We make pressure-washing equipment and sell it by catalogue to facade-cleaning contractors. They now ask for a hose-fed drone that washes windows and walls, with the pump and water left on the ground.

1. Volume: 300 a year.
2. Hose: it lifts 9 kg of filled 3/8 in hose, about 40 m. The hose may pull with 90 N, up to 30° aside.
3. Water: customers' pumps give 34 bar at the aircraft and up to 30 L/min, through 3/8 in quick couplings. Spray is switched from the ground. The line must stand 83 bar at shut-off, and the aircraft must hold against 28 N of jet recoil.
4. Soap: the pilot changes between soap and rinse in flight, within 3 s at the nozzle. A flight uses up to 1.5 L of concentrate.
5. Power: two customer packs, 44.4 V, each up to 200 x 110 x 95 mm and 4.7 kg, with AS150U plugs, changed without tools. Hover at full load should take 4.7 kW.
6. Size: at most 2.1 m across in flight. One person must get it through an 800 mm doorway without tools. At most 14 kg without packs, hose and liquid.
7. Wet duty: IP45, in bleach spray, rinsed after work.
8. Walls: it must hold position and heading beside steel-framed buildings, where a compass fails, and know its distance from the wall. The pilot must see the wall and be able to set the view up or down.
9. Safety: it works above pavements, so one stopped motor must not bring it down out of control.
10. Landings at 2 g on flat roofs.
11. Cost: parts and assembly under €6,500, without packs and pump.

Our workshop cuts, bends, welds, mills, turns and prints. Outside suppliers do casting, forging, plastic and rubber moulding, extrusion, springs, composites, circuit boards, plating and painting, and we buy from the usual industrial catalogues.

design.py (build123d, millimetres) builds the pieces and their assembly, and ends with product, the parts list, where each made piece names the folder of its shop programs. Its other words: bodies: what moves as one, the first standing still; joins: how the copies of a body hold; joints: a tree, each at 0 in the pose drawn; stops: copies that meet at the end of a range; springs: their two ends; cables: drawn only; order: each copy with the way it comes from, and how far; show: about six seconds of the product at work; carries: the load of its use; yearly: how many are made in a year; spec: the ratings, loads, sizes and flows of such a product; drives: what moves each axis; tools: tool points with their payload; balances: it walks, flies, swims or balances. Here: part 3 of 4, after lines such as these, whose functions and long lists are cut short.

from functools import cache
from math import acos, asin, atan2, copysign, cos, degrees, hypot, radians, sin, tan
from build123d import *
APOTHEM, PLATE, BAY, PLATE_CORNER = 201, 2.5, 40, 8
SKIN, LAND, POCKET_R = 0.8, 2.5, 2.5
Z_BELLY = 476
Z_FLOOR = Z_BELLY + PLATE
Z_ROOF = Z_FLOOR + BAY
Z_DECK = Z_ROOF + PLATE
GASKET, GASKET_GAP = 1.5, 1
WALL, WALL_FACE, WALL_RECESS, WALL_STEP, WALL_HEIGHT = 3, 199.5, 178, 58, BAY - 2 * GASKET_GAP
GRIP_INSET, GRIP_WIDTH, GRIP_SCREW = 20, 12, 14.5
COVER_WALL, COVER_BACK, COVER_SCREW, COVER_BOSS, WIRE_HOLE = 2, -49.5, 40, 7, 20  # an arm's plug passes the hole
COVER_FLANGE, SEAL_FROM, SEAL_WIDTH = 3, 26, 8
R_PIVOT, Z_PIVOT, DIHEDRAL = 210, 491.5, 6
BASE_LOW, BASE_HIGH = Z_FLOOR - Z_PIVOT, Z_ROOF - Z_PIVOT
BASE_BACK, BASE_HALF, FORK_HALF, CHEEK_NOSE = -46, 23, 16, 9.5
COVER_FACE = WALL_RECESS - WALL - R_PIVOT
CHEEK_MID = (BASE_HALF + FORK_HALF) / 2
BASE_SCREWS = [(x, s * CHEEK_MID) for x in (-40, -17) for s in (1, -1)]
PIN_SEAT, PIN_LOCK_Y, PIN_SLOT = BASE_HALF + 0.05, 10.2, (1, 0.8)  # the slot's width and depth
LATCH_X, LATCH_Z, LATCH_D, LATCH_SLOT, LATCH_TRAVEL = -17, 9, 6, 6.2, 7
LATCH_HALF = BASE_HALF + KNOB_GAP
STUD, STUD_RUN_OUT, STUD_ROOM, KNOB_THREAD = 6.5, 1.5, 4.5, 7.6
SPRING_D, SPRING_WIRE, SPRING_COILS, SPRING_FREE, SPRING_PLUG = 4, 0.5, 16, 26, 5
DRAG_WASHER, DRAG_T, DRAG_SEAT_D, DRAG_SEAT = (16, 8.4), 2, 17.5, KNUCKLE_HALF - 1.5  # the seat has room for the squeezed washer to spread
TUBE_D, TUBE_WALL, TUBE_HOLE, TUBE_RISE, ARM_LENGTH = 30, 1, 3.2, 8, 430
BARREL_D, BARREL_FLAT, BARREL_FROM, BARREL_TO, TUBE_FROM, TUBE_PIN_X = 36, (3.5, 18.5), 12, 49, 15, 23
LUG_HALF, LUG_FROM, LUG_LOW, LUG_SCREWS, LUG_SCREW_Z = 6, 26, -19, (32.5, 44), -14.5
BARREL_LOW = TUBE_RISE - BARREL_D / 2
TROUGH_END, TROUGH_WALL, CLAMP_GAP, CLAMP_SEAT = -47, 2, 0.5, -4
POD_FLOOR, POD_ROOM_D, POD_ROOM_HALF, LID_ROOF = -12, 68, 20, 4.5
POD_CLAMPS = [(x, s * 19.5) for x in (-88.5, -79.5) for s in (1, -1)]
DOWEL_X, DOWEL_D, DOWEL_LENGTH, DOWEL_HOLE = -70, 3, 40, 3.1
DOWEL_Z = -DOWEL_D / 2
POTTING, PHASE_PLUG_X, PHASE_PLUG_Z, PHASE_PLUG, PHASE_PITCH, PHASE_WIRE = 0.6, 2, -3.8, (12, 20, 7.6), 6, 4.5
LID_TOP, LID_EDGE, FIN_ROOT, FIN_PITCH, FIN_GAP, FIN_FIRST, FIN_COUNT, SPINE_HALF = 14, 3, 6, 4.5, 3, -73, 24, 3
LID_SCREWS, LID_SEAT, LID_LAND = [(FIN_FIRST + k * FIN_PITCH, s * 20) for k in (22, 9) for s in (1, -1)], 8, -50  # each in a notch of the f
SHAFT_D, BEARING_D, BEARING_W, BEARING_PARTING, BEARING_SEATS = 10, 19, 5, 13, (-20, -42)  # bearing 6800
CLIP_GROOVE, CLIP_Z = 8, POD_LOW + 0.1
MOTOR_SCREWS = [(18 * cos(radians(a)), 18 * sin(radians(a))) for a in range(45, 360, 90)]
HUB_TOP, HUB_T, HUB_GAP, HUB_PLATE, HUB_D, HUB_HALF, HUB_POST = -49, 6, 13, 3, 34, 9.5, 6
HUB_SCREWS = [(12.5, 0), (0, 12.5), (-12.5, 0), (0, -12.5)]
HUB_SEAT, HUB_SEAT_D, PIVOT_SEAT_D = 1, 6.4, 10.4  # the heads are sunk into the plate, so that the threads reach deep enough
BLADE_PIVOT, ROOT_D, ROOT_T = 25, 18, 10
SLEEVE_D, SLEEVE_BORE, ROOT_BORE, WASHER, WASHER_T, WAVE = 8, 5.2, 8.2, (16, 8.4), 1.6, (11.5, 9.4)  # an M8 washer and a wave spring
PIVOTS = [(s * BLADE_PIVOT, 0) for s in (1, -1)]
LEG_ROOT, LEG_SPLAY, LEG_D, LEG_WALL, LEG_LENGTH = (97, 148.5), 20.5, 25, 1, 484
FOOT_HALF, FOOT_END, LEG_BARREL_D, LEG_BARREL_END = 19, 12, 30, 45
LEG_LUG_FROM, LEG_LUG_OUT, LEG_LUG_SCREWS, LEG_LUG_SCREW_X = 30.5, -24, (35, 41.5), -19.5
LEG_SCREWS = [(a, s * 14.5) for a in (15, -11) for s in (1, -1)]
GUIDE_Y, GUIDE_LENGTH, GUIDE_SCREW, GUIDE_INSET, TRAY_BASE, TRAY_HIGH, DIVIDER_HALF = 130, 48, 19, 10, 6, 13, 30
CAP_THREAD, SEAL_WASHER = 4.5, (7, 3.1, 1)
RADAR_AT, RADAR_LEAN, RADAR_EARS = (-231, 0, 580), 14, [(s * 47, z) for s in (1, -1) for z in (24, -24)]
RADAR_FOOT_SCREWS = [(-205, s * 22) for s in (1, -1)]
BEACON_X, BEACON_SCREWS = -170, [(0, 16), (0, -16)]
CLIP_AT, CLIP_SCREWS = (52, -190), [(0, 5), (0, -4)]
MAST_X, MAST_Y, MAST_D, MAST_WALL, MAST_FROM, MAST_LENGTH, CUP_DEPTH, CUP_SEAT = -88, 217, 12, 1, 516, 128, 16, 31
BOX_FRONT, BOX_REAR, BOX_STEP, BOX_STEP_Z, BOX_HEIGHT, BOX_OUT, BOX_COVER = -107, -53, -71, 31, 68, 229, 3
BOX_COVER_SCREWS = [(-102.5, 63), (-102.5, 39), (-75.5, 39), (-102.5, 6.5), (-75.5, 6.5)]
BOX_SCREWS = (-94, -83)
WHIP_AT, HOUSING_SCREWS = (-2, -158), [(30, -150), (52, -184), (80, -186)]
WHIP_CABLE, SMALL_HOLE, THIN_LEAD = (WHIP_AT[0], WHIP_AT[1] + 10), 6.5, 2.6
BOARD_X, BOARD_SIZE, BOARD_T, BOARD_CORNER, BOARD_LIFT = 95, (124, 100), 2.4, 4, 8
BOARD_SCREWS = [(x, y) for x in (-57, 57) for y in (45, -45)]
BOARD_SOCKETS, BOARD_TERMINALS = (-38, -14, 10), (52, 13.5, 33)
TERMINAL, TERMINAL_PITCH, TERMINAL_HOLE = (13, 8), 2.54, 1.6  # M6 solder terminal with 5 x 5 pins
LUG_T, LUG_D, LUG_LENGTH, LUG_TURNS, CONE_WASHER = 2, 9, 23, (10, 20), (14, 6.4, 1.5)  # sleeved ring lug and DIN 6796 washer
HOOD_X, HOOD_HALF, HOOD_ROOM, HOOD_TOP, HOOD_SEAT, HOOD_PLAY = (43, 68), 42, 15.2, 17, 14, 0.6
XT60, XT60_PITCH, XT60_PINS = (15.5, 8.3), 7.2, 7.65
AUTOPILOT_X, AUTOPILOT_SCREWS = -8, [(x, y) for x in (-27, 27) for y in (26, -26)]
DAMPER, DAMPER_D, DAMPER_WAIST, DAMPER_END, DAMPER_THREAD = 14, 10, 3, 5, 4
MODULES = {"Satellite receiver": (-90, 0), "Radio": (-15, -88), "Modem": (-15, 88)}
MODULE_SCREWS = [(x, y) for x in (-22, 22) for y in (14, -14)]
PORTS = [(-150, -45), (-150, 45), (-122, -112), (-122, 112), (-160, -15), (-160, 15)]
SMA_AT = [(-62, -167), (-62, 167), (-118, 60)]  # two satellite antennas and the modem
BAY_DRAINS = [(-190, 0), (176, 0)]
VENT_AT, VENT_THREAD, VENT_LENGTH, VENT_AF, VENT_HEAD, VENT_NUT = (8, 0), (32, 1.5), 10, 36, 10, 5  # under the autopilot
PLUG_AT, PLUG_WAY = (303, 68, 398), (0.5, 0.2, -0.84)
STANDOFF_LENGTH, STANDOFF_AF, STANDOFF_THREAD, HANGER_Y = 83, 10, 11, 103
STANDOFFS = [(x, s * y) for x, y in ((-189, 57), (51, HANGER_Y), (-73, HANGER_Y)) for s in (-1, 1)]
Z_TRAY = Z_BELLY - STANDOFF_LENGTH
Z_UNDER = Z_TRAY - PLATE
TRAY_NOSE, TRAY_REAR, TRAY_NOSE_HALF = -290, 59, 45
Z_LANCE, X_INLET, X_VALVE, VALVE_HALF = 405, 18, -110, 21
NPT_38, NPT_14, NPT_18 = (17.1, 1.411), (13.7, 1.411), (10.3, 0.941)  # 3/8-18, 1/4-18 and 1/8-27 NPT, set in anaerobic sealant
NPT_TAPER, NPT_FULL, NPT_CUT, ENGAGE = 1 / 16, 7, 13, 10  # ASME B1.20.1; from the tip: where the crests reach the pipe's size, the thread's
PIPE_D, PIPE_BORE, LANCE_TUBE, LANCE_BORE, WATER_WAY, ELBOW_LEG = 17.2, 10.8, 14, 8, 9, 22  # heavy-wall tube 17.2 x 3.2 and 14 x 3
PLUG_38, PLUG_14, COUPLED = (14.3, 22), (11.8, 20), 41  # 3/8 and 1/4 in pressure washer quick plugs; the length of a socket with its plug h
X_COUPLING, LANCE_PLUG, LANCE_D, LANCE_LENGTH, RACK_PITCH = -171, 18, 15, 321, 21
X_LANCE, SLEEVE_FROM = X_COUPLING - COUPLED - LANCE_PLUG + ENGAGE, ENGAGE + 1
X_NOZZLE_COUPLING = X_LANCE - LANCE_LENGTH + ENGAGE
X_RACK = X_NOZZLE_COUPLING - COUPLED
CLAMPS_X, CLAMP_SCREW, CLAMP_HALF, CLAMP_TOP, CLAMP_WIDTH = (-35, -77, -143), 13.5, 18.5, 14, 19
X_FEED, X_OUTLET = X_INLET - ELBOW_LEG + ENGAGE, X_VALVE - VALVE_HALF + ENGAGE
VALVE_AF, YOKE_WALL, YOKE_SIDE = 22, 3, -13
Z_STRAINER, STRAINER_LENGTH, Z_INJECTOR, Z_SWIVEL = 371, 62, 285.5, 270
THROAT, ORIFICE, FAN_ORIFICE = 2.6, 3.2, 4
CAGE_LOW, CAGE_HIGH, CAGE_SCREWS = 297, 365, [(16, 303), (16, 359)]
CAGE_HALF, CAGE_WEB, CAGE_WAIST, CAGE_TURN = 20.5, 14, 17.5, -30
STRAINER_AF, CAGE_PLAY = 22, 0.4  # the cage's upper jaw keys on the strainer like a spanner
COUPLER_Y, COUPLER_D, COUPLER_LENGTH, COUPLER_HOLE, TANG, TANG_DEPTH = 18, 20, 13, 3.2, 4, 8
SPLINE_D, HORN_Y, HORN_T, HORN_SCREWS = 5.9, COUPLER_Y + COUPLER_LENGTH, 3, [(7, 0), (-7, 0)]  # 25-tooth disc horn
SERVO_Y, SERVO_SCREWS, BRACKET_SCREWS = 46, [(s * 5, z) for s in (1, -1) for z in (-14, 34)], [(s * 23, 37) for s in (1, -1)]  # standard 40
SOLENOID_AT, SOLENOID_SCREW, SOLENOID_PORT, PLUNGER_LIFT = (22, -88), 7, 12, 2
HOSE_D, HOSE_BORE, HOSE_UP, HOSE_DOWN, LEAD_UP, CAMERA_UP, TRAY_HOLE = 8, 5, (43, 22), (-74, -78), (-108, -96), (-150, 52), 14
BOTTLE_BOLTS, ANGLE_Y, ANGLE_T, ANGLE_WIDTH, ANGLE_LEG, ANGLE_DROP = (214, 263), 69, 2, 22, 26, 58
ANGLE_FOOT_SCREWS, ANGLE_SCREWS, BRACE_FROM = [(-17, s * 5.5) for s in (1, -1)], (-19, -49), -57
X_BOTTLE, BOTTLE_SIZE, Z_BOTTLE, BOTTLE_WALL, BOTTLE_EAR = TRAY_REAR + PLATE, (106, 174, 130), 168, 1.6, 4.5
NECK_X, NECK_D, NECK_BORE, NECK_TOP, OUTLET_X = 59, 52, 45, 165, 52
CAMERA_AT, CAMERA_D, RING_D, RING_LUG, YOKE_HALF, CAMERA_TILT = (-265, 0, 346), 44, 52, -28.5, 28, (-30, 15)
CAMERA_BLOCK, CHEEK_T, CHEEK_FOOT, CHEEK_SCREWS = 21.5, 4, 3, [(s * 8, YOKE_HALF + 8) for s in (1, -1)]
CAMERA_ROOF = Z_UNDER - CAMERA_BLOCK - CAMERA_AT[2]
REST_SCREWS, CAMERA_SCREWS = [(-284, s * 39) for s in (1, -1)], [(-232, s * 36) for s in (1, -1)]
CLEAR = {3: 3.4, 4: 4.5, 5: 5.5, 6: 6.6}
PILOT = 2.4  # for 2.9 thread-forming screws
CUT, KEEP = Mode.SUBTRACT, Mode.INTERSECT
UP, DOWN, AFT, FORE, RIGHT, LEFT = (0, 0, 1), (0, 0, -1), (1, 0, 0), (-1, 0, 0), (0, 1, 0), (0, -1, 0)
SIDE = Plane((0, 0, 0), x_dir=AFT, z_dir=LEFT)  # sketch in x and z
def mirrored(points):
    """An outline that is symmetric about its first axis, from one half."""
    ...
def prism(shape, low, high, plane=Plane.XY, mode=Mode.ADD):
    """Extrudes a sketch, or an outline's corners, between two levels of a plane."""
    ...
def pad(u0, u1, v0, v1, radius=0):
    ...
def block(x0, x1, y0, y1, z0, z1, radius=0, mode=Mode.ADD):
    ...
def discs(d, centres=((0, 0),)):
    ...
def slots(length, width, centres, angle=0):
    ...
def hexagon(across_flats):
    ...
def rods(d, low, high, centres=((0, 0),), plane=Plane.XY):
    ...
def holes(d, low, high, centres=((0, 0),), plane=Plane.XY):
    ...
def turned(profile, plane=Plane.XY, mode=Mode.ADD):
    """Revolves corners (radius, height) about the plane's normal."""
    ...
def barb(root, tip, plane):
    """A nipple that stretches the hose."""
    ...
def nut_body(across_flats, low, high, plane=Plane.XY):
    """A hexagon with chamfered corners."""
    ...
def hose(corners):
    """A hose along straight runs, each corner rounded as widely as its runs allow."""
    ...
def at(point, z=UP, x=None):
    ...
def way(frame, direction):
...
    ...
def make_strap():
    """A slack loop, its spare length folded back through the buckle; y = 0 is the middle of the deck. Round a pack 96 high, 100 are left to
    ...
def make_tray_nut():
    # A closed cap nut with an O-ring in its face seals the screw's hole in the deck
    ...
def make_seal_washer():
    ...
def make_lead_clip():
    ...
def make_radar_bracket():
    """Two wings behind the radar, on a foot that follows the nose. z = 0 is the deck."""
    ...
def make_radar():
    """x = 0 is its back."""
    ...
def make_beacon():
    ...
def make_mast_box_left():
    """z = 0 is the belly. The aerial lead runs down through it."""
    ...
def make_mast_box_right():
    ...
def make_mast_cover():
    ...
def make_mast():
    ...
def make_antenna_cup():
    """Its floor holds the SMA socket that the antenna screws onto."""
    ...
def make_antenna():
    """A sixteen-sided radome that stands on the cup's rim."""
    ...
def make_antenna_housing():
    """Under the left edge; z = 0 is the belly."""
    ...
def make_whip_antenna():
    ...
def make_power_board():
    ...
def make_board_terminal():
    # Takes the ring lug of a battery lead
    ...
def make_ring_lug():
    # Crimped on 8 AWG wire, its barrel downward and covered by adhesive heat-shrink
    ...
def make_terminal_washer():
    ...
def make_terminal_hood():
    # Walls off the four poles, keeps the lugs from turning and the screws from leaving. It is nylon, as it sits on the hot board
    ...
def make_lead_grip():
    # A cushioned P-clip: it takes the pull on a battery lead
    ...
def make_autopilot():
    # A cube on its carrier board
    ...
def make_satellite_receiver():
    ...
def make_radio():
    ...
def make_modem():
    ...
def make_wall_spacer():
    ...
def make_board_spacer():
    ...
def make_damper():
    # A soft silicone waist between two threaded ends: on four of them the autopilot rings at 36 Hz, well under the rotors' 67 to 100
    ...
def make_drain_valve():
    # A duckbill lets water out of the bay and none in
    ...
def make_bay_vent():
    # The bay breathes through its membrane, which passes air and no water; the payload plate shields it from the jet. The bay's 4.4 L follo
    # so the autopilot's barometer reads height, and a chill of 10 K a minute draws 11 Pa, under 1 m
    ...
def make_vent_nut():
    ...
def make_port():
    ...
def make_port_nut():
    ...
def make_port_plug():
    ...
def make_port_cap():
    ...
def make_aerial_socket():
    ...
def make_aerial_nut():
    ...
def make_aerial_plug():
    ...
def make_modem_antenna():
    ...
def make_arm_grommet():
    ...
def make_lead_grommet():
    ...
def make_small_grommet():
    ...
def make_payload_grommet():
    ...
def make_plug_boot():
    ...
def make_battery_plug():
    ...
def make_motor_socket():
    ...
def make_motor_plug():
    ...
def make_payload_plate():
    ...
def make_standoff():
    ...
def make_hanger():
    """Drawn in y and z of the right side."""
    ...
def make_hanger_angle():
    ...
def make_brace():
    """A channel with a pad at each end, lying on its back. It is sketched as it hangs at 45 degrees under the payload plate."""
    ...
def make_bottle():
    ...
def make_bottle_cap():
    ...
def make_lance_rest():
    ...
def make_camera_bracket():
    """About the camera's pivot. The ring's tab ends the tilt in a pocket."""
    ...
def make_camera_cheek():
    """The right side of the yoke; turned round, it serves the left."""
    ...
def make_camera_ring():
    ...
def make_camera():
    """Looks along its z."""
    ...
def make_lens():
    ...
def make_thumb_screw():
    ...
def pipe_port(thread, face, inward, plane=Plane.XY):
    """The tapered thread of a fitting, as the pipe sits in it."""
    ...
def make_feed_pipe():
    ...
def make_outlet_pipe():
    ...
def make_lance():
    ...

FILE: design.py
def make_lance_sleeve():
    return sleeve(LANCE_D, LANCE_TUBE - 0.04, LANCE_LENGTH - 2 * SLEEVE_FROM)  # drawn as shrunk; free of the lance it would close to 6


def pipe_clamp(low, high):
    """One half, about the pipe's axis. Until the bolts close the gap, the made-up pipework slides and rolls to meet the servo.
    Then each clamp holds 18 N m, against 8 from the hose trailing 30 degrees aside."""
    with BuildPart() as part:
        block(-CLAMP_WIDTH / 2, CLAMP_WIDTH / 2, -CLAMP_HALF, CLAMP_HALF, low, high)
        holes(PIPE_D, -CLAMP_WIDTH, CLAMP_WIDTH, plane=Plane.YZ)
        holes(CLEAR[4], low, high, CAP_SCREWS)
    return part.part


def make_pipe_saddle():
    return pipe_clamp(Z_TRAY - Z_LANCE, -CLAMP_GAP / 2)


def make_pipe_cap():
    return pipe_clamp(CLAMP_GAP / 2, CLAMP_TOP)


def make_elbow():
    with BuildPart() as part:
        Box(22, 22, 22)
        fillet(part.edges().filter_by(Axis.Y).sort_by_distance((11, 0, 11))[0], 8)
        rods(21.6, -ELBOW_LEG, 0)
        rods(21.6, -ELBOW_LEG, 0, plane=Plane.YZ)
        holes(NPT_38[0], -ELBOW_LEG, ENGAGE + 0.5 - ELBOW_LEG)
        pipe_port(NPT_38, -ELBOW_LEG, 1, Plane.YZ)
        for plane in (Plane.XY, Plane.YZ):
            holes(PIPE_BORE, -ELBOW_LEG, 4, plane=plane)
    return part.part


def make_valve_body():
    with BuildPart() as part:
        nut_body(VALVE_AF, -VALVE_HALF, VALVE_HALF, Plane.YZ)
        rods(13, -16, 0, plane=SIDE)
        Sphere(8.05, mode=CUT)
        holes(7.06, -16, 0, plane=SIDE)
        holes(WATER_WAY, -VALVE_HALF, VALVE_HALF, plane=Plane.YZ)
        for s in (1, -1):
            pipe_port(NPT_38, s * VALVE_HALF, -s, Plane.YZ)
    return part.part


def make_valve_ball():
    with BuildPart() as part:
        Sphere(8)
        rods(7, -COUPLER_Y - TANG_DEPTH + 0.5, 0, plane=SIDE)
        for s in (1, -1):
            block(*sorted((s * (TANG / 2 - 0.02), s * 5)), COUPLER_Y, 30, -5, 5, mode=CUT)
        holes(WATER_WAY, -9, 9)
    return part.part


def make_coupler():
    """From the valve's tang at z = 0 to the servo's horn."""
    with BuildPart() as part:
        rods(COUPLER_D, 0, COUPLER_LENGTH)
        block(-TANG / 2 - 0.03, TANG / 2 + 0.03, -COUPLER_D, COUPLER_D, 0, TANG_DEPTH, mode=CUT)
        holes(COUPLER_HOLE, 0, COUPLER_LENGTH, HORN_SCREWS)
    return part.part


def make_servo_case():
    """About the valve's centre."""
    with BuildPart() as part:
        prism(pad(-10, 10, -10, 30, 1.5), -SERVO_Y - 30, -SERVO_Y + 8, SIDE)
        prism(pad(-9.5, 9.5, -17.5, 37.5, 1.5), -SERVO_Y - 2.5, -SERVO_Y, SIDE)
        rods(13, -SERVO_Y + 8, -SERVO_Y + 9.5, plane=SIDE)
        holes(SPLINE_D + 0.06, -SERVO_Y - 4, -SERVO_Y + 9.5, plane=SIDE)
        holes(CLEAR[3], -SERVO_Y - 2.5, -SERVO_Y, SERVO_SCREWS, SIDE)
    return part.part


def make_servo_horn():
    """The output shaft with the aluminium disc that is splined on it."""
    with BuildPart() as part:
        rods(SPLINE_D, -SERVO_Y - 4, -HORN_Y, plane=SIDE)
        rods(9, -HORN_Y - HORN_T - 2, -HORN_Y, plane=SIDE)
        rods(COUPLER_D, -HORN_Y - HORN_T, -HORN_Y, plane=SIDE)
        holes(3, -HORN_Y - HORN_T, -HORN_Y, HORN_SCREWS, SIDE)
    return part.part


def make_servo_bracket():
    """About the valve's centre; its lower end reaches through the plate. Its yoke lies on the valve's hexagon and squares the stem to the servo."""
    deck, flat = Z_TRAY - Z_LANCE, VALVE_AF / 2 + 0.1
    with BuildPart() as part:
        prism(pad(-15, 15, -27, 47, 7), -SERVO_Y, -SERVO_Y + 8, SIDE)
        for s in (1, -1):
            block(*sorted((s * 12, s * 29)), SERVO_Y - 16, SERVO_Y, deck, deck + 8, 2)
            prism([(s * 14, deck + 8), (s * 19, deck + 8), (s * 14, 30)], -SERVO_Y, -SERVO_Y + 4, SIDE)
        prism([(x, y) for y, x in mirrored([(YOKE_SIDE, VALVE_HALF), (COUPLER_Y - 2, VALVE_HALF), (COUPLER_Y + 4, 15), (SERVO_Y - 8, 15)])], flat, flat + YOKE_WALL)
        block(-VALVE_HALF, VALVE_HALF, YOKE_SIDE - YOKE_WALL, YOKE_SIDE, deck, flat + YOKE_WALL)
        holes(6.4, -YOKE_SIDE, YOKE_WALL - YOKE_SIDE, HORN_SCREWS, SIDE)
        prism(pad(-10.3, 10.3, -10.3, 30.3), -SERVO_Y, -SERVO_Y + 8, SIDE, CUT)
        holes(PILOT, -SERVO_Y, -SERVO_Y + 8, SERVO_SCREWS, SIDE)
        holes(PILOT, deck, deck + 8, BRACKET_SCREWS)
    return part.part


def quick_coupling(thread, across_flats, sleeve_d, plug_d, depth):
    """Female thread at z = 0, the sleeve toward +z; six balls lie in the plug's groove."""
    r = sleeve_d / 2
    with BuildPart() as part:
        nut_body(across_flats, 0, 15)
        turned([(0, 15), (r - 2, 15), (r - 2, 19), (r, 19), (r, 25), (r - 1, 26), (r - 1, 31), (r, 32), (r, 38), (r - 2, 38), (r - 2, 40), (0, 40)])
        pipe_port(thread, 0, 1)
        holes(plug_d + 0.06, 40 - depth, 40)
        holes(plug_d - 4, 0, 40)
        with Locations((0, 0, COUPLED - 0.37 * depth)), PolarLocations(plug_d / 2 + 0.1, 6):
            Sphere(1.3)
    return part.part


def quick_plug(d, length, plane=Plane.XY):
    """The nose of a quick plug with its locking groove, from z = 0 toward -z."""
    r = d / 2
    turned([(0, 0), (r, 0), (r, -length * 0.25), (r - 1.3, -length * 0.32), (r - 1.3, -length * 0.42), (r, -length * 0.5), (r, -length * 0.72), (r - 1, -length * 0.78),
            (r - 1, -length), (0, -length)], plane)


def make_lance_coupling():
    return quick_coupling(NPT_38, 22, 23, *PLUG_38)


def make_nozzle_coupling():
    return quick_coupling(NPT_14, 19, 22, *PLUG_14)


def make_lance_plug():
    with BuildPart() as part:
        nut_body(17, 0, LANCE_PLUG)
        quick_plug(*PLUG_38)
        pipe_port(NPT_14, LANCE_PLUG, -1)
        holes(WATER_WAY, -PLUG_38[1], LANCE_PLUG)
    return part.part


def make_nozzle_rack():
    """Four welded holders, one under the other along -y."""
    holders = [(0, -k * RACK_PITCH) for k in range(4)]
    with BuildPart() as part:
        block(-3, 3, holders[-1][1], 0, 4, 12, 0)
        for y in (h[1] for h in holders):
            nut_body(17, 0, 16, Plane((0, y, 0)))
            quick_plug(*PLUG_14, Plane((0, y, 0)))
        prism(discs(21, holders) - discs(18, holders) - pad(-3, 3, holders[-1][1], 0), 7.4, 8.6, mode=CUT)
        holes(NPT_18[0], 7.5, 16, holders)
        holes(6.5, -20, 16, holders)
    return part.part


def make_long_nozzle():
    with BuildPart() as part:
        turned([(3, -8), (NPT_18[0] / 2, -8), (NPT_18[0] / 2, 0), (5.8, 0), (5.8, 74, 1.5), (ORIFICE / 2, 74), (ORIFICE / 2, 60), (3, 50)])
        for s in (1, -1):
            block(*sorted((s * 5, s * 7)), -7, 7, 26, 39, mode=CUT)
    return part.part


def make_fan_nozzle():
    with BuildPart() as part:
        turned([(0, -8), (NPT_18[0] / 2, -8), (NPT_18[0] / 2, 0), (6, 0), (6, 16.5, 1), (0, 16.5)])
        nut_body(13, 3, 10)
        holes(FAN_ORIFICE, -8, 17)
        prism([(0, 13), (1.6, 17), (-1.6, 17)], -7, 7, Plane.YZ, CUT)
    return part.part


def make_riser():
    """A hexagon nipple; z = 0 is the strainer's top."""
    length = Z_LANCE - ELBOW_LEG - Z_STRAINER
    with BuildPart() as part:
        rods(NPT_38[0], -ENGAGE, length + ENGAGE)
        nut_body(19, 2, length - 2)
        holes(PIPE_BORE, -ENGAGE, length + ENGAGE)
    return part.part


def make_strainer():
    with BuildPart() as part:
        nut_body(STRAINER_AF, -22, 0)
        nut_body(STRAINER_AF, -STRAINER_LENGTH, 14 - STRAINER_LENGTH)
        rods(18, -STRAINER_LENGTH, 0)
        nut_body(19, -42, -28)
        holes(NPT_38[0], -ENGAGE - 0.5, 0)
        holes(NPT_38[0], -STRAINER_LENGTH, ENGAGE + 0.5 - STRAINER_LENGTH)
        holes(14, -STRAINER_LENGTH, 0)
    return part.part


def make_injector():
    """A venturi; the concentrate comes in at its throat."""
    top, low = Z_STRAINER - STRAINER_LENGTH + ENGAGE - Z_INJECTOR, Z_SWIVEL - ENGAGE - Z_INJECTOR
    with BuildPart() as part:
        rods(NPT_38[0], low, top)
        nut_body(24, -9.5, 9.5, Plane.XY.rotated((0, 0, 30)))
        turned([(0, low), (5, low), (5, -12), (THROAT / 2, -3), (THROAT / 2, 3), (5, 26), (5, top), (0, top)], mode=CUT)
        holes(NPT_18[0], -12, -5.5, plane=Plane.YZ)
        holes(2, -12, 0, plane=Plane.YZ)
    return part.part


def make_metering_tip():
    with BuildPart() as part:
        turned([(0, -6), (NPT_18[0] / 2, -6), (NPT_18[0] / 2, 0), (8.5, 0), (8.5, 8, 2), (0, 8)])
        barb(8, 21, Plane.XY)
        holes(3, -6, 21)
    return part.part


def make_swivel_body():
    with BuildPart() as part:
        nut_body(21, -19, 0)
        holes(NPT_38[0], -ENGAGE - 0.5, 0)
        holes(17, -15.5, -ENGAGE - 1.4)
        holes(13.06, -19, 0)
    return part.part


def make_swivel_plug():
    """Takes the hose's 3/8 in quick coupling."""
    with BuildPart() as part:
        rods(16.9, -15.5, -ENGAGE - 1.5)
        rods(13, -19.5, -15.5)
        quick_plug(*PLUG_38, Plane.XY.offset(-19.2))
        holes(9, -42, 0)
    return part.part


def make_cage_half():
    """Two of these key on the strainer and clamp the injector's neck, so that the hose can't unscrew them. A pierced web joins its two jaws; the sides are open."""
    low, high = CAGE_LOW + 12, CAGE_HIGH - 16
    with BuildPart() as part:
        block(-CAGE_HALF, CAGE_HALF, CLAMP_GAP / 2, CAGE_HALF, CAGE_LOW, CAGE_HIGH)
        block(-CAGE_HALF, CAGE_HALF, 0, CAGE_WEB, low, high, mode=CUT)
        for s in (1, -1):
            prism([(s * CAGE_HALF, low), (s * CAGE_WAIST, (low + high) / 2, 60), (s * CAGE_HALF, high)], -CAGE_HALF, 0, SIDE, CUT)
        for length, z in ((13, CAGE_HIGH - 24), (19, CAGE_LOW + 21)):
            prism(slots(length, 9.5, [(-7.5, z), (7.5, z)], 90), -CAGE_HALF, -CAGE_WEB, SIDE, CUT)
        holes(NPT_38[0], CAGE_LOW, low)
        prism(Rot(0, 0, -CAGE_TURN) * hexagon(STRAINER_AF + CAGE_PLAY), low, CAGE_HIGH, mode=CUT)
        holes(CLEAR[3], -CAGE_HALF, 0, CAGE_SCREWS, SIDE)
        holes(6.4, -CAGE_HALF, -8, CAGE_SCREWS, SIDE)
        holes(PILOT, -14, 0, [(-x, z) for x, z in CAGE_SCREWS], SIDE)
    return part.part


def make_solenoid_body():
    """In at +y, out at -x; the plunger shuts the seat between them."""
    with BuildPart() as part:
        turned([(0, 0), (12, 0), (12, 6), (18, 6), (18, 20, 1), (11.5, 20), (11.5, 44), (11, 44), (11, 44.6), (11.5, 44.6), (11.5, 47, 1), (0, 47)])
        for direction in (RIGHT, FORE):
            barb(0, 34, Plane((0, 0, SOLENOID_PORT), z_dir=direction))
        holes(11, 15, 20)
        holes(8.06, 15, 36 + PLUNGER_LIFT)
        holes(3, 10.5, 15)
        holes(3, -34, 0, [(0, SOLENOID_PORT)], Plane.YZ)
        holes(3, -34, -7, [(0, SOLENOID_PORT)], SIDE)
        holes(3, 10.5, 18, [(0, 6.2)])
        holes(3, 0, 7, SOLENOID_SCREWS)
        holes(5.5, 16.8, 18, [(0, SOLENOID_PORT + 1)], SIDE)
        prism(Pos(0, SOLENOID_PORT + 1) * hexagon(2.5), 14.8, 18, SIDE, CUT)
    return part.part


def make_solenoid_plunger():
    with BuildPart() as part:
        rods(8, 15, 36)
    return part.part


def make_suction_hose():
    x, y, z = *SOLENOID_AT, Z_TRAY + SOLENOID_PORT
    outlet = X_BOTTLE + OUTLET_X
    return hose([(outlet, 0, Z_BOTTLE - 8.5), (outlet, 0, 134), (88, 19, 115), (58, 55, 134), (45, 70, 190), (48, 72, 250), (49, 63, 298), (*HOSE_UP, 364), (*HOSE_UP, z + 4),
                 (42, -8, z + 4), (x, -30, z), (x, y + 22, z)])

def make_injector_hose():
    x, y, z = *SOLENOID_AT, Z_TRAY + SOLENOID_PORT
    return hose([(x - 22, y, z), (-28, y, z), (-60, -84, z - 3), (-88, -70, 379), (-99, -18, 326), (-72, 0, Z_INJECTOR + 8), (-32, 0, Z_INJECTOR), (X_INLET - 20.5, 0, Z_INJECTOR)])


# ---------------------------------------------------------------- standard fasteners

@cache
def screw(standard, d, length):
    key = {3: 2.5, 4: 3, 5: 4, 6: 5}.get(d, 2.5)
    r, tip = d / 2, [(0, -length), (d * 0.38, -length), (d / 2, d * 0.12 - length)]
    with BuildPart() as part:
        if standard == "ISO4762":
            head = {3: 5.5, 4: 7, 5: 8.5}[d] / 2
            turned([*tip, (r, 0), (head, 0), (head, d * 0.9), (head * 0.9, d), (0, d)])
            prism(hexagon(key), d * 0.45, d, mode=CUT)
        elif standard == "ISO7380":
            head, high = {3: 5.7, 4: 7.6, 5: 9.5, 6: 10.5}[d] / 2, d * 0.55
            turned([*tip, (r, 0), (head, 0), (head, high * 0.15), (head * 0.82, high * 0.62), (head * 0.45, high), (0, high)])
            prism(hexagon(key * 0.75), high * 0.4, high, mode=CUT)
        elif standard == "ISO4026":
            turned([*tip, (r, 0), (0, 0)])
            prism(hexagon(d / 2), -d * 0.5, 0, mode=CUT)
        else:
            turned([(0, -length), (0.3, -length), (r, 2.3 - length), (r, 0), (2.75, 0), (2.75, 1.4), (1.8, 2.4), (0, 2.4)])
            block(-1.4, 1.4, -0.35, 0.35, 1, 2.4, mode=CUT)
            block(-0.35, 0.35, -1.4, 1.4, 1, 2.4, mode=CUT)
    return part.part


@cache
def lock_nut(d):
    across_flats, body, high = {3: (5.5, 2.4, 4), 4: (7, 3.2, 5), 6: (10, 5.2, 7)}[d]
    with BuildPart() as part:
        prism(hexagon(across_flats), 0, body)
        turned([(0, body), (across_flats * 0.47, body), (across_flats * 0.4, high), (0, high)])
        holes(d, 0, high)
    return part.part


def make_bottle_washer():
    return sleeve(12, 6.4, WASHER_T)


def make_insert():
    with BuildPart() as part:
        rods(4, -4, 0)
        holes(3, -4, 0)
    return part.part


# ---------------------------------------------------------------- copies

def facing(frames, points, z, direction=UP):
    """Places on a level of each frame, with their z along a direction."""
    return [f * at((*p, z), direction) for f in frames for p in points]


def across(frames, points, y, direction):
    """Places at (x, z) on a side face of each frame."""
    return [f * at((x, y, z), direction) for f in frames for x, z in points]


def both_sides(frames, x, y, z):
    return [f * at((x, s * y, z), (0, s, 0)) for f in frames for s in (1, -1)]


def on_lance(x):
    return at((x, 0, Z_LANCE), FORE, LEFT)


HERE = [Location()]
ALL_ROOTS = [r for pair in ROOTS for r in pair]
HUB_LOW = -HUB_T - HUB_GAP - HUB_PLATE
SPRINGS = [h * at((BASE_BACK, s * CHEEK_MID, LATCH_Z), AFT) for h in HINGES for s in (1, -1)]
MASTS = [Pos(MAST_X, s * MAST_Y, MAST_FROM) for s in (-1, 1)]
CUPS = [m * Pos(0, 0, MAST_LENGTH - CUP_DEPTH) for m in MASTS]
MAST_WALLS = [WALLS[2] * Pos(0, 0, WALL_HEIGHT) * Rot(180, 0, 0), WALLS[4]]
BOX_LEVEL = Z_FLOOR + BAY / 2
LUGS = [BOARD * seat * Pos(0, 0, BOARD_T + TERMINAL[1]) for seat in LUG_SEATS]
PHASE_PLUGS = [p * Pos(PHASE_PLUG_X, 0, PHASE_PLUG_Z) for p in PODS]
RADAR_SEATS = [RADAR * at((0, y, z), FORE) for y, z in RADAR_EARS]
PLUGS = [at((PLUG_AT[0], s * PLUG_AT[1], PLUG_AT[2]), (PLUG_WAY[0], s * PLUG_WAY[1], PLUG_WAY[2]), (PLUG_WAY[2], 0, -PLUG_WAY[0])) for s in (-1, 1)]
MOTOR_PLUGS = [BOARD * at((BOARD_SOCKETS[j], s * BOARD_SIZE[1] / 2, BOARD_T + XT60[1] / 2), (0, s, 0), (s, 0, 0)) for j, s in ((2, 1), (1, 1), (0, 1), (0, -1), (1, -1), (2, -1))]
CAMERA = Pos(*CAMERA_AT)
CHEEKS = [CAMERA, CAMERA * Rot(0, 0, 180)]
INLET = Pos(X_INLET, 0, 0)
CAGE = [INLET * Rot(0, 0, CAGE_TURN + a) for a in (0, 180)]
RACK = on_lance(X_RACK)
COUPLER = VALVE * at((0, COUPLER_Y, 0), RIGHT, AFT)
BOTTLE_SEATS = [(s * HANGER_Y, z) for s in (-1, 1) for z in BOTTLE_BOLTS]
ANGLE_SEATS = [(s * ANGLE_Y, Z_UNDER + z) for s in (-1, 1) for z in ANGLE_SCREWS]
PORT_NUT = Z_BELLY - 2

PLACES = {
    "Lower plate": [Pos(0, 0, Z_BELLY)],
    "Upper plate": [Pos(0, 0, Z_ROOF)],
    "Corner wall": [WALLS[k] for k in (1, 3, 5)],
    "Mast wall": MAST_WALLS,
    "Tail wall": [WALLS[0]],
    "Wall gasket": [w * Pos(0, 0, z) for z in (-GASKET, WALL_HEIGHT) for w in WALLS],
    "Wall spacer": facing(CORNERS, POSTS, 0),
    "Lower wall screw": facing(CORNERS, POSTS, -PLATE, DOWN),
    "Upper wall screw": facing(CORNERS, POSTS, BAY + PLATE),
    "Splash cover": HINGES,
    "Cover seal": [h * Pos(COVER_FACE - GASKET_GAP, s * (SEAL_FROM + SEAL_WIDTH / 2), BASE_LOW + GASKET_GAP) for h in HINGES for s in (1, -1)],
    "Cover screw": [h * at((WALL_RECESS - R_PIVOT, s * COVER_SCREW, BASE_LOW + BAY / 2), AFT) for h in HINGES for s in (1, -1)],
    "Arm grommet": [h * at((COVER_BACK - COVER_WALL / 2, 0, 0), AFT, RIGHT) for h in HINGES],
    "Lead grommet": [WALLS[0] * p for p in LEAD_HOLES],
    "Small grommet": [Pos(*WHIP_CABLE, Z_BELLY + PLATE / 2), Pos(*BEACON_CABLE, Z_ROOF + PLATE / 2)],
    "Drain valve": facing(HERE, BAY_DRAINS, Z_BELLY + SKIN),
    "Bay vent": facing(HERE, [VENT_AT], Z_BELLY, DOWN),
    "Vent nut": facing(HERE, [VENT_AT], Z_FLOOR),
    "Lead grip": GRIPS,
    "Grip screw": facing(GRIPS, [(0, GRIP_SCREW)], -PLATE, DOWN),
    "Grip nut": facing(GRIPS, [(0, GRIP_SCREW)], 2),
    "Hinge base": HINGES,
    "Fold stop": HINGES,
    "Lower hinge screw": facing(HINGES, BASE_SCREWS, BASE_LOW - PLATE, DOWN),
    "Upper hinge screw": facing(HINGES, BASE_SCREWS, BASE_HIGH + PLATE),
    "Cable bush": [h * at((BASE_BACK, 0, 0), AFT) for h in HINGES],
    "Pivot bush": both_sides(HINGES, 0, FORK_HALF, 0),
    "Drag washer": both_sides(SOCKETS, 0, DRAG_SEAT, 0),
    "Pivot pin": [p * at((0, s * PIN_SEAT, 0), (0, s, 0), DOWN) for p in SOCKETS for s in (1, -1)],
    "Pin lock screw": facing(SOCKETS, [(0, s * PIN_LOCK_Y) for s in (1, -1)], BARREL_LOW, DOWN),
    "Latch bar": across(HINGES, [(LATCH_X, LATCH_Z)], -LATCH_HALF - STUD, RIGHT),
    "Latch knob": both_sides(HINGES, LATCH_X, LATCH_HALF, LATCH_Z),
    "Latch spring": [p * Pos(0, 0, SPRING_PLUG) for p in SPRINGS],
    "Spring plug": [p * Rot(180, 0, 0) for p in SPRINGS],
    "Arm socket": SOCKETS,
    "Socket screw": across(SOCKETS, [(x, LUG_SCREW_Z) for x in LUG_SCREWS], 0.5 - LUG_HALF, LEFT),
    "Tube screw": both_sides(SOCKETS, TUBE_PIN_X, BARREL_FLAT[1], TUBE_RISE),
    "Arm tube": [s * Pos(TUBE_FROM, 0, TUBE_RISE) for s in SOCKETS],
    "Pod housing": PODS,
    "Pod dowel": across(PODS, [(DOWEL_X, DOWEL_Z)], -DOWEL_LENGTH / 2, RIGHT),
    "Pod lid": PODS,
    "Pod clamp screw": facing(PODS, POD_CLAMPS, CLAMP_SEAT, DOWN),
    "Lid screw": facing(PODS, LID_SCREWS, FIN_ROOT),
    "Speed controller": PODS,
    "Phase plug": PHASE_PLUGS,
    "Phase socket": PHASE_PLUGS,
    "Light": PODS,
    "Motor stator": PODS,
    "Lead boot": PODS,
    "Motor screw": facing(PODS, MOTOR_SCREWS, POD_FLOOR),
    "Bearing outer ring": [p * Pos(0, 0, z) for p in PODS for z in BEARING_SEATS],
    "Bearing inner ring": [p * Pos(0, 0, z) for p in PODS for z in BEARING_SEATS],
    "Motor bell": BELLS,
    "Shaft clip": [p * Pos(0, 0, CLIP_Z) for p in PODS],
    "Propeller hub": HUBS,
    "Propeller plate": [h * Pos(0, 0, HUB_LOW) for h in HUBS],
    "Hub screw": facing(HUBS, HUB_SCREWS, HUB_LOW + HUB_SEAT, DOWN),
    "Blade bolt": facing(HUBS, PIVOTS, HUB_LOW + HUB_SEAT, DOWN),
    "Blade sleeve": facing(HUBS, PIVOTS, -HUB_T, DOWN),
    "Blade washer": facing(ALL_ROOTS, [(0, 0)], ROOT_T / 2),
    "Wave spring": facing(ALL_ROOTS, [(0, 0)], -ROOT_T / 2, DOWN),
    "Blade CCW": [r for pair in ROOTS[0::2] for r in pair],
    "Blade CW": [r for pair in ROOTS[1::2] for r in pair],
    "Leg socket": LEGS,
    "Leg doubler": [p * Pos(0, 0, PLATE) for p in LEG_PADS],
    "Leg socket screw": facing(LEG_PADS, LEG_SCREWS, 2 * PLATE),
    "Leg clamp screw": across(LEGS, [(LEG_LUG_SCREW_X, z) for z in LEG_LUG_SCREWS], LUG_HALF - 0.5, RIGHT),
    "Leg": [p * Pos(0, 0, FOOT_END) for p in LEGS],
    "Boot": [p * Pos(0, 0, FOOT_END + LEG_LENGTH) for p in LEGS],
    "Battery guide": GUIDES,
    "Battery divider": DIVIDERS,
    "Battery stop": STOPS,
    "Lead clip": [Pos(*CLIP_AT, Z_DECK)],
    "Tray screw": facing(HERE, TRAY_SCREWS, Z_DECK + TRAY_BASE - 2),
    "Tray nut": facing(HERE, TRAY_SCREWS, Z_ROOF, DOWN),
    "Strap": [d * Rot(0, 0, a) for d in DIVIDERS for a in (0, 180)],
    "Radar bracket": [Pos(0, 0, Z_DECK)],
    "Foot insert": facing(HERE, RADAR_FOOT_SCREWS, Z_DECK, DOWN),
    "Seal washer": facing(HERE, INNER_SCREWS, Z_ROOF, DOWN),
    "Foot screw": facing(HERE, RADAR_FOOT_SCREWS, Z_ROOF - SEAL_WASHER[2], DOWN),
    "Radar": [RADAR],
    "Radar insert": RADAR_SEATS,
    "Radar screw": [p * Pos(0, 0, 3) for p in RADAR_SEATS],
    "Beacon": [Pos(BEACON_X, 0, Z_DECK)],
    "Beacon screw": facing([Pos(BEACON_X, 0)], BEACON_SCREWS, Z_ROOF - SEAL_WASHER[2], DOWN),
    "Mast box left": [Pos(0, 0, Z_BELLY)],
    "Mast box right": [Pos(0, 0, Z_BELLY)],
    "Wall insert": [p for x in BOX_SCREWS for p in both_sides(HERE, x, WALL_FACE, BOX_LEVEL)],
    "Mast box screw": [p for x in BOX_SCREWS for p in both_sides(HERE, x, APOTHEM + 3, BOX_LEVEL)],
    "Mast cover": [at((0, y, Z_BELLY), LEFT, AFT) for y in (-BOX_OUT, BOX_OUT + BOX_COVER)],
    "Mast cover screw": [p for x, z in BOX_COVER_SCREWS for p in both_sides(HERE, x, BOX_OUT + BOX_COVER, Z_BELLY + z)],
    "Mast": MASTS,
    "Antenna cup": CUPS,
    "Antenna": [c * Pos(0, 0, CUP_SEAT) for c in CUPS],
    "Antenna housing": [Pos(0, 0, Z_BELLY)],
    "Housing screw": facing(HERE, HOUSING_SCREWS, Z_FLOOR),
    "Whip antenna": [Pos(*WHIP_AT, Z_BELLY - 9)],
    "Power board": [BOARD],
    "Board spacer": facing([BOARD], BOARD_SCREWS, -BOARD_LIFT),
    "Board screw": facing([BOARD], BOARD_SCREWS[:2], BOARD_T),
    "Board terminal": facing([BOARD], TERMINALS, BOARD_T),
    "Ring lug": LUGS,
    "Terminal washer": [p * Pos(0, 0, LUG_T) for p in LUGS],
    "Terminal screw": [p * Pos(0, 0, LUG_T + CONE_WASHER[2]) for p in LUGS],
    "Terminal hood": [BOARD * Pos(0, 0, BOARD_T)],
    "Hood screw": facing([BOARD], BOARD_SCREWS[2:], BOARD_T + HOOD_SEAT),
    "Motor socket": MOTOR_PLUGS,
    "Motor plug": MOTOR_PLUGS,
    "Autopilot": [AUTOPILOT],
    "Damper": facing([AUTOPILOT], AUTOPILOT_SCREWS, -DAMPER),
    "Autopilot screw": facing([AUTOPILOT], AUTOPILOT_SCREWS, 2),
    "Belly screw": facing(HERE, BELLY_SCREWS, Z_BELLY, DOWN),
    **{name: [place] for name, place in zip(MODULES, MODULE_PLACES)},
    "Module screw": facing(MODULE_PLACES, MODULE_SCREWS, -PLATE, DOWN),
    "Port": facing(HERE, PORTS, Z_FLOOR),
    "Port nut": facing(HERE, PORTS, Z_BELLY, DOWN),
    "Port plug": facing(HERE, PORTS[:4], PORT_NUT, DOWN),
    "Port cap": facing(HERE, PORTS[4:], PORT_NUT, DOWN),
    "Aerial socket": facing(HERE, SMA_AT, Z_FLOOR) + facing(CUPS, [(0, 0)], CUP_SEAT - PLATE, DOWN),
    "Aerial nut": facing(HERE, SMA_AT, Z_BELLY, DOWN) + facing(CUPS, [(0, 0)], CUP_SEAT),
    "Aerial plug": facing(HERE, SMA_AT[:2], PORT_NUT, DOWN),
    "Modem antenna": facing(HERE, SMA_AT[2:], PORT_NUT, DOWN),
    "Plug boot": PLUGS,
    "Battery plug": PLUGS,
    "Standoff": facing(HERE, STANDOFFS, Z_TRAY),
    "Upper standoff screw": facing(HERE, STANDOFFS, Z_FLOOR),
    "Lower standoff screw": facing(HERE, STANDOFFS[:4], Z_UNDER, DOWN) + facing(HERE, STANDOFFS[4:], Z_UNDER - 3, DOWN),
    "Payload plate": [Pos(0, 0, Z_UNDER)],
    "Payload grommet": facing(HERE, [HOSE_UP, CAMERA_UP, LEAD_UP], Z_UNDER + PLATE / 2),
    "Pipe saddle": CLAMPS,
    "Pipe cap": CLAMPS,
    "Pipe clamp screw": facing(CLAMPS, CAP_SCREWS, Z_UNDER - Z_LANCE, DOWN),
    "Pipe clamp nut": facing(CLAMPS, CAP_SCREWS, CLAMP_TOP),
    "Elbow": [Pos(X_INLET, 0, Z_LANCE)],
    "Feed pipe": [on_lance(X_FEED)],
    "Valve body": [VALVE],
    "Valve ball": [VALVE],
    "Outlet pipe": [on_lance(X_OUTLET)],
    "Lance coupling": [on_lance(X_COUPLING)],
    "Lance plug": [on_lance(X_COUPLING - COUPLED)],
    "Lance": [on_lance(X_LANCE)],
    "Lance sleeve": [on_lance(X_LANCE - SLEEVE_FROM)],
    "Nozzle coupling": [on_lance(X_NOZZLE_COUPLING)],
    "Nozzle rack": [RACK],
    "Long nozzle": [RACK * Pos(0, 0, 16)],
    "Fan nozzle": [RACK * Pos(0, -k * RACK_PITCH, 16) for k in (1, 2, 3)],
    "Coupler": [COUPLER],
    "Coupler screw": facing([COUPLER], HORN_SCREWS, 0, DOWN),
    "Servo case": [VALVE],
    "Servo horn": [VALVE],
    "Servo bracket": [VALVE],
    "Servo screw": across([VALVE], SERVO_SCREWS, SERVO_Y + 2.5, RIGHT),
    "Bracket screw": facing([VALVE], BRACKET_SCREWS, Z_UNDER - Z_LANCE, DOWN),
    "Riser": [INLET * Pos(0, 0, Z_STRAINER)],
    "Strainer": [INLET * Pos(0, 0, Z_STRAINER)],
    "Injector": [INLET * Pos(0, 0, Z_INJECTOR)],
    "Metering tip": [INLET * at((-12, 0, Z_INJECTOR), FORE)],
    "Swivel body": [INLET * Pos(0, 0, Z_SWIVEL)],
    "Swivel plug": [INLET * Pos(0, 0, Z_SWIVEL)],
    "Cage half": CAGE,
    "Cage screw": across(CAGE, CAGE_SCREWS, 8, RIGHT),
    "Solenoid body": [SOLENOID],
    "Solenoid plunger": [SOLENOID],
    "Solenoid screw": facing([SOLENOID], SOLENOID_SCREWS, -PLATE, DOWN),
    "Suction hose": HERE,
    "Injector hose": HERE,
    "Hanger angle": ANGLES,
    "Angle screw": facing(ANGLES, ANGLE_FOOT_SCREWS, PLATE),
    "Angle nut": facing(ANGLES, ANGLE_FOOT_SCREWS, -ANGLE_T, DOWN),
    "Hanger": [at((TRAY_REAR + PLATE, 0, 0), FORE, LEFT), at((TRAY_REAR, 0, 0), AFT, RIGHT)],
    "Hanger screw": [at((X_BOTTLE, y, z), AFT) for y, z in ANGLE_SEATS],
    "Hanger nut": [at((TRAY_REAR - ANGLE_T, y, z), FORE) for y, z in ANGLE_SEATS],
    "Brace": [Pos(0, s * HANGER_Y, Z_UNDER) * BRACE for s in (-1, 1)],
    "Bottle": [BOTTLE],
    "Bottle cap": [BOTTLE * Pos(NECK_X, 0, NECK_TOP)],
    "Lower bottle bolt": [at((TRAY_REAR, y, z), FORE) for y, z in BOTTLE_SEATS[0::2]],
    "Upper bottle bolt": [at((TRAY_REAR - 3, y, z), FORE) for y, z in BOTTLE_SEATS[1::2]],
    "Bottle washer": [at((X_BOTTLE + BOTTLE_EAR, y, z), AFT) for y, z in BOTTLE_SEATS],
    "Bottle nut": [at((X_BOTTLE + BOTTLE_EAR + WASHER_T, y, z), AFT) for y, z in BOTTLE_SEATS],
    "Lance rest": [Pos(0, 0, Z_TRAY)],
    "Camera bracket": [CAMERA],
    "Camera screw": facing(HERE, REST_SCREWS, Z_TRAY + 3) + facing(HERE, CAMERA_SCREWS, Z_TRAY),
    "Camera cheek": CHEEKS,
    "Cheek screw": facing(CHEEKS, CHEEK_SCREWS, CAMERA_ROOF - CHEEK_FOOT, DOWN),
    "Camera ring": [CAMERA],
    "Ring insert": both_sides([CAMERA], 0, YOKE_HALF, 0) + facing([CAMERA], [(0, 0)], RING_LUG, DOWN),
    "Camera lock screw": facing([CAMERA], [(0, 0)], -CAMERA_D / 2 - 6, DOWN),
    "Thumb screw": both_sides([CAMERA], 0, YOKE_HALF + CHEEK_T, 0),
    "Camera": [CAMERA * at((0, 0, 0), FORE)],
    "Lens": [CAMERA * at((0, 0, 0), FORE)],
}

# Stainless fasteners: standard, thread, length. Every metric thread without a lock nut gets removable thread locker, but for the thumb screws.
# Screws that pass the belly into the bay are set in sealant.
SCREWS = {
    "Lower wall screw": ("ISO4762", 3, 10), "Upper wall screw": ("ISO7380", 3, 10), "Cover screw": ("TAPPING", 2.9, 9.5), "Lower hinge screw": ("ISO4762", 3, 8),
    "Upper hinge screw": ("ISO4762", 3, 8), "Spring plug": ("ISO4026", 5, SPRING_PLUG), "Socket screw": ("ISO4762", 3, 12), "Tube screw": ("ISO7380", 3, 5),
    "Pod clamp screw": ("ISO7380", 3, 12), "Lid screw": ("ISO4762", 3, 12), "Motor screw": ("ISO4762", 4, 8), "Hub screw": ("ISO7380", 3, 25),
    "Blade bolt": ("ISO7380", 5, 20), "Leg socket screw": ("ISO4762", 3, 12), "Leg clamp screw": ("ISO4762", 3, 12), "Tray screw": ("ISO7380", 3, 10),
    "Foot screw": ("ISO4762", 3, 8), "Radar screw": ("ISO4762", 3, 8), "Beacon screw": ("ISO4762", 3, 8), "Mast box screw": ("ISO4762", 3, 10),
    "Mast cover screw": ("TAPPING", 2.9, 9.5), "Housing screw": ("TAPPING", 2.9, 9.5), "Board screw": ("ISO7380", 3, 6), "Autopilot screw": ("ISO7380", 3, 5),
    "Belly screw": ("ISO4762", 3, 6), "Module screw": ("ISO4762", 3, 8), "Upper standoff screw": ("ISO4762", 4, 12), "Lower standoff screw": ("ISO4762", 4, 12),
    "Pipe clamp screw": ("ISO4762", 4, 35), "Coupler screw": ("ISO7380", 3, 16), "Servo screw": ("TAPPING", 2.9, 9.5), "Bracket screw": ("TAPPING", 2.9, 9.5),
    "Cage screw": ("TAPPING", 2.9, 16), "Solenoid screw": ("ISO4762", 3, 8), "Angle screw": ("ISO4762", 3, 10), "Hanger screw": ("ISO7380", 3, 10),
    "Lower bottle bolt": ("ISO7380", 6, 16), "Upper bottle bolt": ("ISO7380", 6, 20), "Camera screw": ("TAPPING", 2.9, 13), "Cheek screw": ("TAPPING", 2.9, 9.5),
    "Camera lock screw": ("ISO4026", 3, 6),
    "Pin lock screw": ("ISO7380", 3, 12), "Grip screw": ("ISO7380", 4, 10), "Terminal screw": ("ISO7380", 6, 10), "Hood screw": ("ISO7380", 3, 20),
}
NUTS = {"Angle nut": 3, "Hanger nut": 3, "Grip nut": 4, "Pipe clamp nut": 4, "Bottle nut": 6}
INSERTS = ["Foot insert", "Radar insert", "Wall insert", "Ring insert"]


def placed(name, piece=None):
    """The copies of a piece; fasteners are found by their name."""
    piece = piece or (screw(*SCREWS[name]) if name in SCREWS else lock_nut(NUTS[name]) if name in NUTS else make_insert())
    return [place * piece for place in PLACES[name]]


if __name__ == "__main__":
    assembly = Compound(children=[
        *placed("Lower plate", make_lower_plate()),  # Lower plate
        *placed("Upper plate", make_upper_plate()),  # Upper plate
        *placed("Corner wall", make_corner_wall()),  # Corner wall
        *placed("Mast wall", make_mast_wall()),  # Mast wall
        *placed("Tail wall", make_tail_wall()),  # Tail wall
        *placed("Wall gasket", make_wall_gasket()),  # Wall gasket
        *placed("Wall spacer", make_wall_spacer()),  # Wall spacer
        *placed("Lower wall screw"),  # Lower wall screw
        *placed("Upper wall screw"),  # Upper wall screw
        *placed("Splash cover", make_splash_cover()),  # Splash cover
        *placed("Cover seal", make_cover_seal()),  # Cover seal
        *placed("Cover screw"),  # Cover screw
        *placed("Arm grommet", make_arm_grommet()),  # Arm grommet
        *placed("Lead grommet", make_lead_grommet()),  # Lead grommet
        *placed("Small grommet", make_small_grommet()),  # Small grommet
        *placed("Drain valve", make_drain_valve()),  # Drain valve
        *placed("Bay vent", make_bay_vent()),  # Bay vent
        *placed("Vent nut", make_vent_nut()),  # Vent nut
        *placed("Lead grip", make_lead_grip()),  # Lead grip
        *placed("Grip screw"),  # Grip screw
        *placed("Grip nut"),  # Grip nut
        *placed("Hinge base", make_hinge_base()),  # Hinge base
        *placed("Fold stop", make_fold_stop()),  # Fold stop
        *placed("Lower hinge screw"),  # Lower hinge screw
        *placed("Upper hinge screw"),  # Upper hinge screw
        *placed("Cable bush", make_cable_bush()),  # Cable bush
        *placed("Pivot bush", make_pivot_bush()),  # Pivot bush
        *placed("Drag washer", make_drag_washer()),  # Drag washer
        *placed("Pivot pin", make_pivot_pin()),  # Pivot pin
        *placed("Pin lock screw"),  # Pin lock screw
        *placed("Latch bar", make_latch_bar()),  # Latch bar
        *placed("Latch knob", make_latch_knob()),  # Latch knob
        *placed("Latch spring", make_latch_spring()),  # Latch spring
        *placed("Spring plug"),  # Spring plug
        *placed("Arm socket", make_arm_socket()),  # Arm socket
        *placed("Socket screw"),  # Socket screw
        *placed("Tube screw"),  # Tube screw
        *placed("Arm tube", make_arm_tube()),  # Arm tube
        *placed("Pod housing", make_pod_housing()),  # Pod housing
        *placed("Pod dowel", make_pod_dowel()),  # Pod dowel
        *placed("Pod lid", make_pod_lid()),  # Pod lid
        *placed("Pod clamp screw"),  # Pod clamp screw
        *placed("Lid screw"),  # Lid screw
        *placed("Speed controller", make_speed_controller()),  # Speed controller
        *placed("Phase plug", make_phase_plug()),  # Phase plug
        *placed("Phase socket", make_phase_socket()),  # Phase socket
        *placed("Light", make_light()),  # Light
        *placed("Motor stator", make_motor_stator()),  # Motor stator
        *placed("Lead boot", make_lead_boot()),  # Lead boot
        *placed("Motor screw"),  # Motor screw
        *placed("Bearing outer ring", make_bearing_outer_ring()),  # Bearing outer ring
        *placed("Bearing inner ring", make_bearing_inner_ring()),  # Bearing inner ring
        *placed("Motor bell", make_motor_bell()),  # Motor bell
        *placed("Shaft clip", make_shaft_clip()),  # Shaft clip
        *placed("Propeller hub", make_propeller_hub()),  # Propeller hub
        *placed("Propeller plate", make_propeller_plate()),  # Propeller plate
        *placed("Hub screw"),  # Hub screw
        *placed("Blade bolt"),  # Blade bolt
        *placed("Blade sleeve", make_blade_sleeve()),  # Blade sleeve
        *placed("Blade washer", make_blade_washer()),  # Blade washer
        *placed("Wave spring", make_wave_spring()),  # Wave spring
        *placed("Blade CCW", make_blade_ccw()),  # Blade CCW
        *placed("Blade CW", make_blade_cw()),  # Blade CW
        *placed("Leg socket", make_leg_socket()),  # Leg socket
        *placed("Leg doubler", make_leg_doubler()),  # Leg doubler
        *placed("Leg socket screw"),  # Leg socket screw
        *placed("Leg clamp screw"),  # Leg clamp screw
        *placed("Leg", make_leg()),  # Leg
        *placed("Boot", make_boot()),  # Boot
        *placed("Battery guide", make_battery_guide()),  # Battery guide
        *placed("Battery divider", make_battery_divider()),  # Battery divider
        *placed("Battery stop", make_battery_stop()),  # Battery stop
        *placed("Lead clip", make_lead_clip()),  # Lead clip
        *placed("Tray screw"),  # Tray screw
        *placed("Tray nut", make_tray_nut()),  # Tray nut
        *placed("Strap", make_strap()),  # Strap
        *placed("Radar bracket", make_radar_bracket()),  # Radar bracket
        *placed("Foot insert"),  # Foot insert
        *placed("Seal washer", make_seal_washer()),  # Seal washer
        *placed("Foot screw"),  # Foot screw
        *placed("Radar", make_radar()),  # Radar
        *placed("Radar insert"),  # Radar insert
        *placed("Radar screw"),  # Radar screw
        *placed("Beacon", make_beacon()),  # Beacon
        *placed("Beacon screw"),  # Beacon screw
        *placed("Mast box left", make_mast_box_left()),  # Mast box left
        *placed("Mast box right", make_mast_box_right()),  # Mast box right
        *placed("Wall insert"),  # Wall insert
        *placed("Mast box screw"),  # Mast box screw
        *placed("Mast cover", make_mast_cover()),  # Mast cover
        *placed("Mast cover screw"),  # Mast cover screw
        *placed("Mast", make_mast()),  # Mast
        *placed("Antenna cup", make_antenna_cup()),  # Antenna cup
        *placed("Antenna", make_antenna()),  # Antenna
        *placed("Antenna housing", make_antenna_housing()),  # Antenna housing
        *placed("Housing screw"),  # Housing screw
        *placed("Whip antenna", make_whip_antenna()),  # Whip antenna
        *placed("Power board", make_power_board()),  # Power board
        *placed("Board spacer", make_board_spacer()),  # Board spacer
        *placed("Board screw"),  # Board screw
        *placed("Board terminal", make_board_terminal()),  # Board terminal
        *placed("Ring lug", make_ring_lug()),  # Ring lug
        *placed("Terminal washer", make_terminal_washer()),  # Terminal washer
        *placed("Terminal screw"),  # Terminal screw
        *placed("Terminal hood", make_terminal_hood()),  # Terminal hood
        *placed("Hood screw"),  # Hood screw
        *placed("Motor socket", make_motor_socket()),  # Motor socket
        *placed("Motor plug", make_motor_plug()),  # Motor plug
        *placed("Autopilot", make_autopilot()),  # Autopilot
        *placed("Damper", make_damper()),  # Damper
        *placed("Autopilot screw"),  # Autopilot screw
        *placed("Belly screw"),  # Belly screw
        *placed("Satellite receiver", make_satellite_receiver()),  # Satellite receiver
        *placed("Radio", make_radio()),  # Radio
        *placed("Modem", make_modem()),  # Modem
        *placed("Module screw"),  # Module screw
        *placed("Port", make_port()),  # Port
        *placed("Port nut", make_port_nut()),  # Port nut
        *placed("Port plug", make_port_plug()),  # Port plug
        *placed("Port cap", make_port_cap()),  # Port cap
        *placed("Aerial socket", make_aerial_socket()),  # Aerial socket
        *placed("Aerial nut", make_aerial_nut()),  # Aerial nut
        *placed("Aerial plug", make_aerial_plug()),  # Aerial plug
        *placed("Modem antenna", make_modem_antenna()),  # Modem antenna
        *placed("Plug boot", make_plug_boot()),  # Plug boot
        *placed("Battery plug", make_battery_plug()),  # Battery plug
        *placed("Standoff", make_standoff()),  # Standoff
        *placed("Upper standoff screw"),  # Upper standoff screw
        *placed("Lower standoff screw"),  # Lower standoff screw
        *placed("Payload plate", make_payload_plate()),  # Payload plate
        *placed("Payload grommet", make_payload_grommet()),  # Payload grommet
        *placed("Pipe saddle", make_pipe_saddle()),  # Pipe saddle
        *placed("Pipe cap", make_pipe_cap()),  # Pipe cap
        *placed("Pipe clamp screw"),  # Pipe clamp screw
        *placed("Pipe clamp nut"),  # Pipe clamp nut
        *placed("Elbow", make_elbow()),  # Elbow
        *placed("Feed pipe", make_feed_pipe()),  # Feed pipe
        *placed("Valve body", make_valve_body()),  # Valve body
        *placed("Valve ball", make_valve_ball()),  # Valve ball
        *placed("Outlet pipe", make_outlet_pipe()),  # Outlet pipe
        *placed("Lance coupling", make_lance_coupling()),  # Lance coupling
        *placed("Lance plug", make_lance_plug()),  # Lance plug
        *placed("Lance", make_lance()),  # Lance
        *placed("Lance sleeve", make_lance_sleeve()),  # Lance sleeve
        *placed("Nozzle coupling", make_nozzle_coupling()),  # Nozzle coupling
        *placed("Nozzle rack", make_nozzle_rack()),  # Nozzle rack
        *placed("Long nozzle", make_long_nozzle()),  # Long nozzle
        *placed("Fan nozzle", make_fan_nozzle()),  # Fan nozzle
        *placed("Coupler", make_coupler()),  # Coupler
        *placed("Coupler screw"),  # Coupler screw
        *placed("Servo case", make_servo_case()),  # Servo case
        *placed("Servo horn", make_servo_horn()),  # Servo horn
        *placed("Servo bracket", make_servo_bracket()),  # Servo bracket
        *placed("Servo screw"),  # Servo screw
        *placed("Bracket screw"),  # Bracket screw
        *placed("Riser", make_riser()),  # Riser
        *placed("Strainer", make_strainer()),  # Strainer
        *placed("Injector", make_injector()),  # Injector
        *placed("Metering tip", make_metering_tip()),  # Metering tip
        *placed("Swivel body", make_swivel_body()),  # Swivel body
        *placed("Swivel plug", make_swivel_plug()),  # Swivel plug
        *placed("Cage half", make_cage_half()),  # Cage half
        *placed("Cage screw"),  # Cage screw
        *placed("Solenoid body", make_solenoid_body()),  # Solenoid body
        *placed("Solenoid plunger", make_solenoid_plunger()),  # Solenoid plunger
        *placed("Solenoid screw"),  # Solenoid screw
        *placed("Suction hose", make_suction_hose()),  # Suction hose
        *placed("Injector hose", make_injector_hose()),  # Injector hose
        *placed("Hanger angle", make_hanger_angle()),  # Hanger angle
        *placed("Angle screw"),  # Angle screw
        *placed("Angle nut"),  # Angle nut
        *placed("Hanger", make_hanger()),  # Hanger
        *placed("Hanger screw"),  # Hanger screw
        *placed("Hanger nut"),  # Hanger nut
        *placed("Brace", make_brace()),  # Brace
        *placed("Bottle", make_bottle()),  # Bottle
        *placed("Bottle cap", make_bottle_cap()),  # Bottle cap
        *placed("Lower bottle bolt"),  # Lower bottle bolt
        *placed("Upper bottle bolt"),  # Upper bottle bolt
        *placed("Bottle washer", make_bottle_washer()),  # Bottle washer
        *placed("Bottle nut"),  # Bottle nut
        *placed("Lance rest", make_lance_rest()),  # Lance rest
        *placed("Camera bracket", make_camera_bracket()),  # Camera bracket
        *placed("Camera screw"),  # Camera screw
        *placed("Camera cheek", make_camera_cheek()),  # Camera cheek
        *placed("Cheek screw"),  # Cheek screw
        *placed("Camera ring", make_camera_ring()),  # Camera ring
        *placed("Ring insert"),  # Ring insert
        *placed("Camera lock screw"),  # Camera lock screw
        *placed("Thumb screw", make_thumb_screw()),  # Thumb screw
        *placed("Camera", make_camera()),  # Camera
        *placed("Lens", make_lens()),  # Lens
    ])


# ---------------------------------------------------------------- product

def copies(name, share=None, shares=6):
    """The names of a piece's copies, or of those on one arm (or one of other equal shares)."""
    names = [f"{name}-{n + 1}" for n in range(len(PLACES[name]))]
    each = len(names) // shares
    return names if share is None else names[share * each:(share + 1) * each]


def one(name, k=0):
    return f"{name}-{k + 1}"


def place_of(copy):
    name, _, number = copy.rpartition("-")
    return PLACES[name][int(number) - 1]


def on_arm(k, *names):
    return [c for name in names for c in copies(name, k)]


def blades(k):
    return copies("Blade CW" if k % 2 else "Blade CCW", k // 2, 3)


def put(names, direction=UP, travel=30):
    """Steps that bring copies in from a direction of their own; those that come the same way share a step."""
    steps = {}
    for copy in copies(names) if isinstance(names, str) else names:
        steps.setdefault(tuple(round(v, 5) + 0.0 for v in way(place_of(copy), direction)), []).append(copy)
    return [{"put": group, "from": list(source), "travel": travel} for source, group in steps.items()]


def put_unit(names, direction=UP, travel=30):
    return [{"put": names, "from": list(way(place_of(names[0]), direction)), "travel": travel}]


def start(*names):
    return [{"put": list(names)}]


def group(name, steps, source, travel):
    return [{"group": name, "steps": steps}, {"put": ["@" + name], "from": list(source), "travel": travel}]
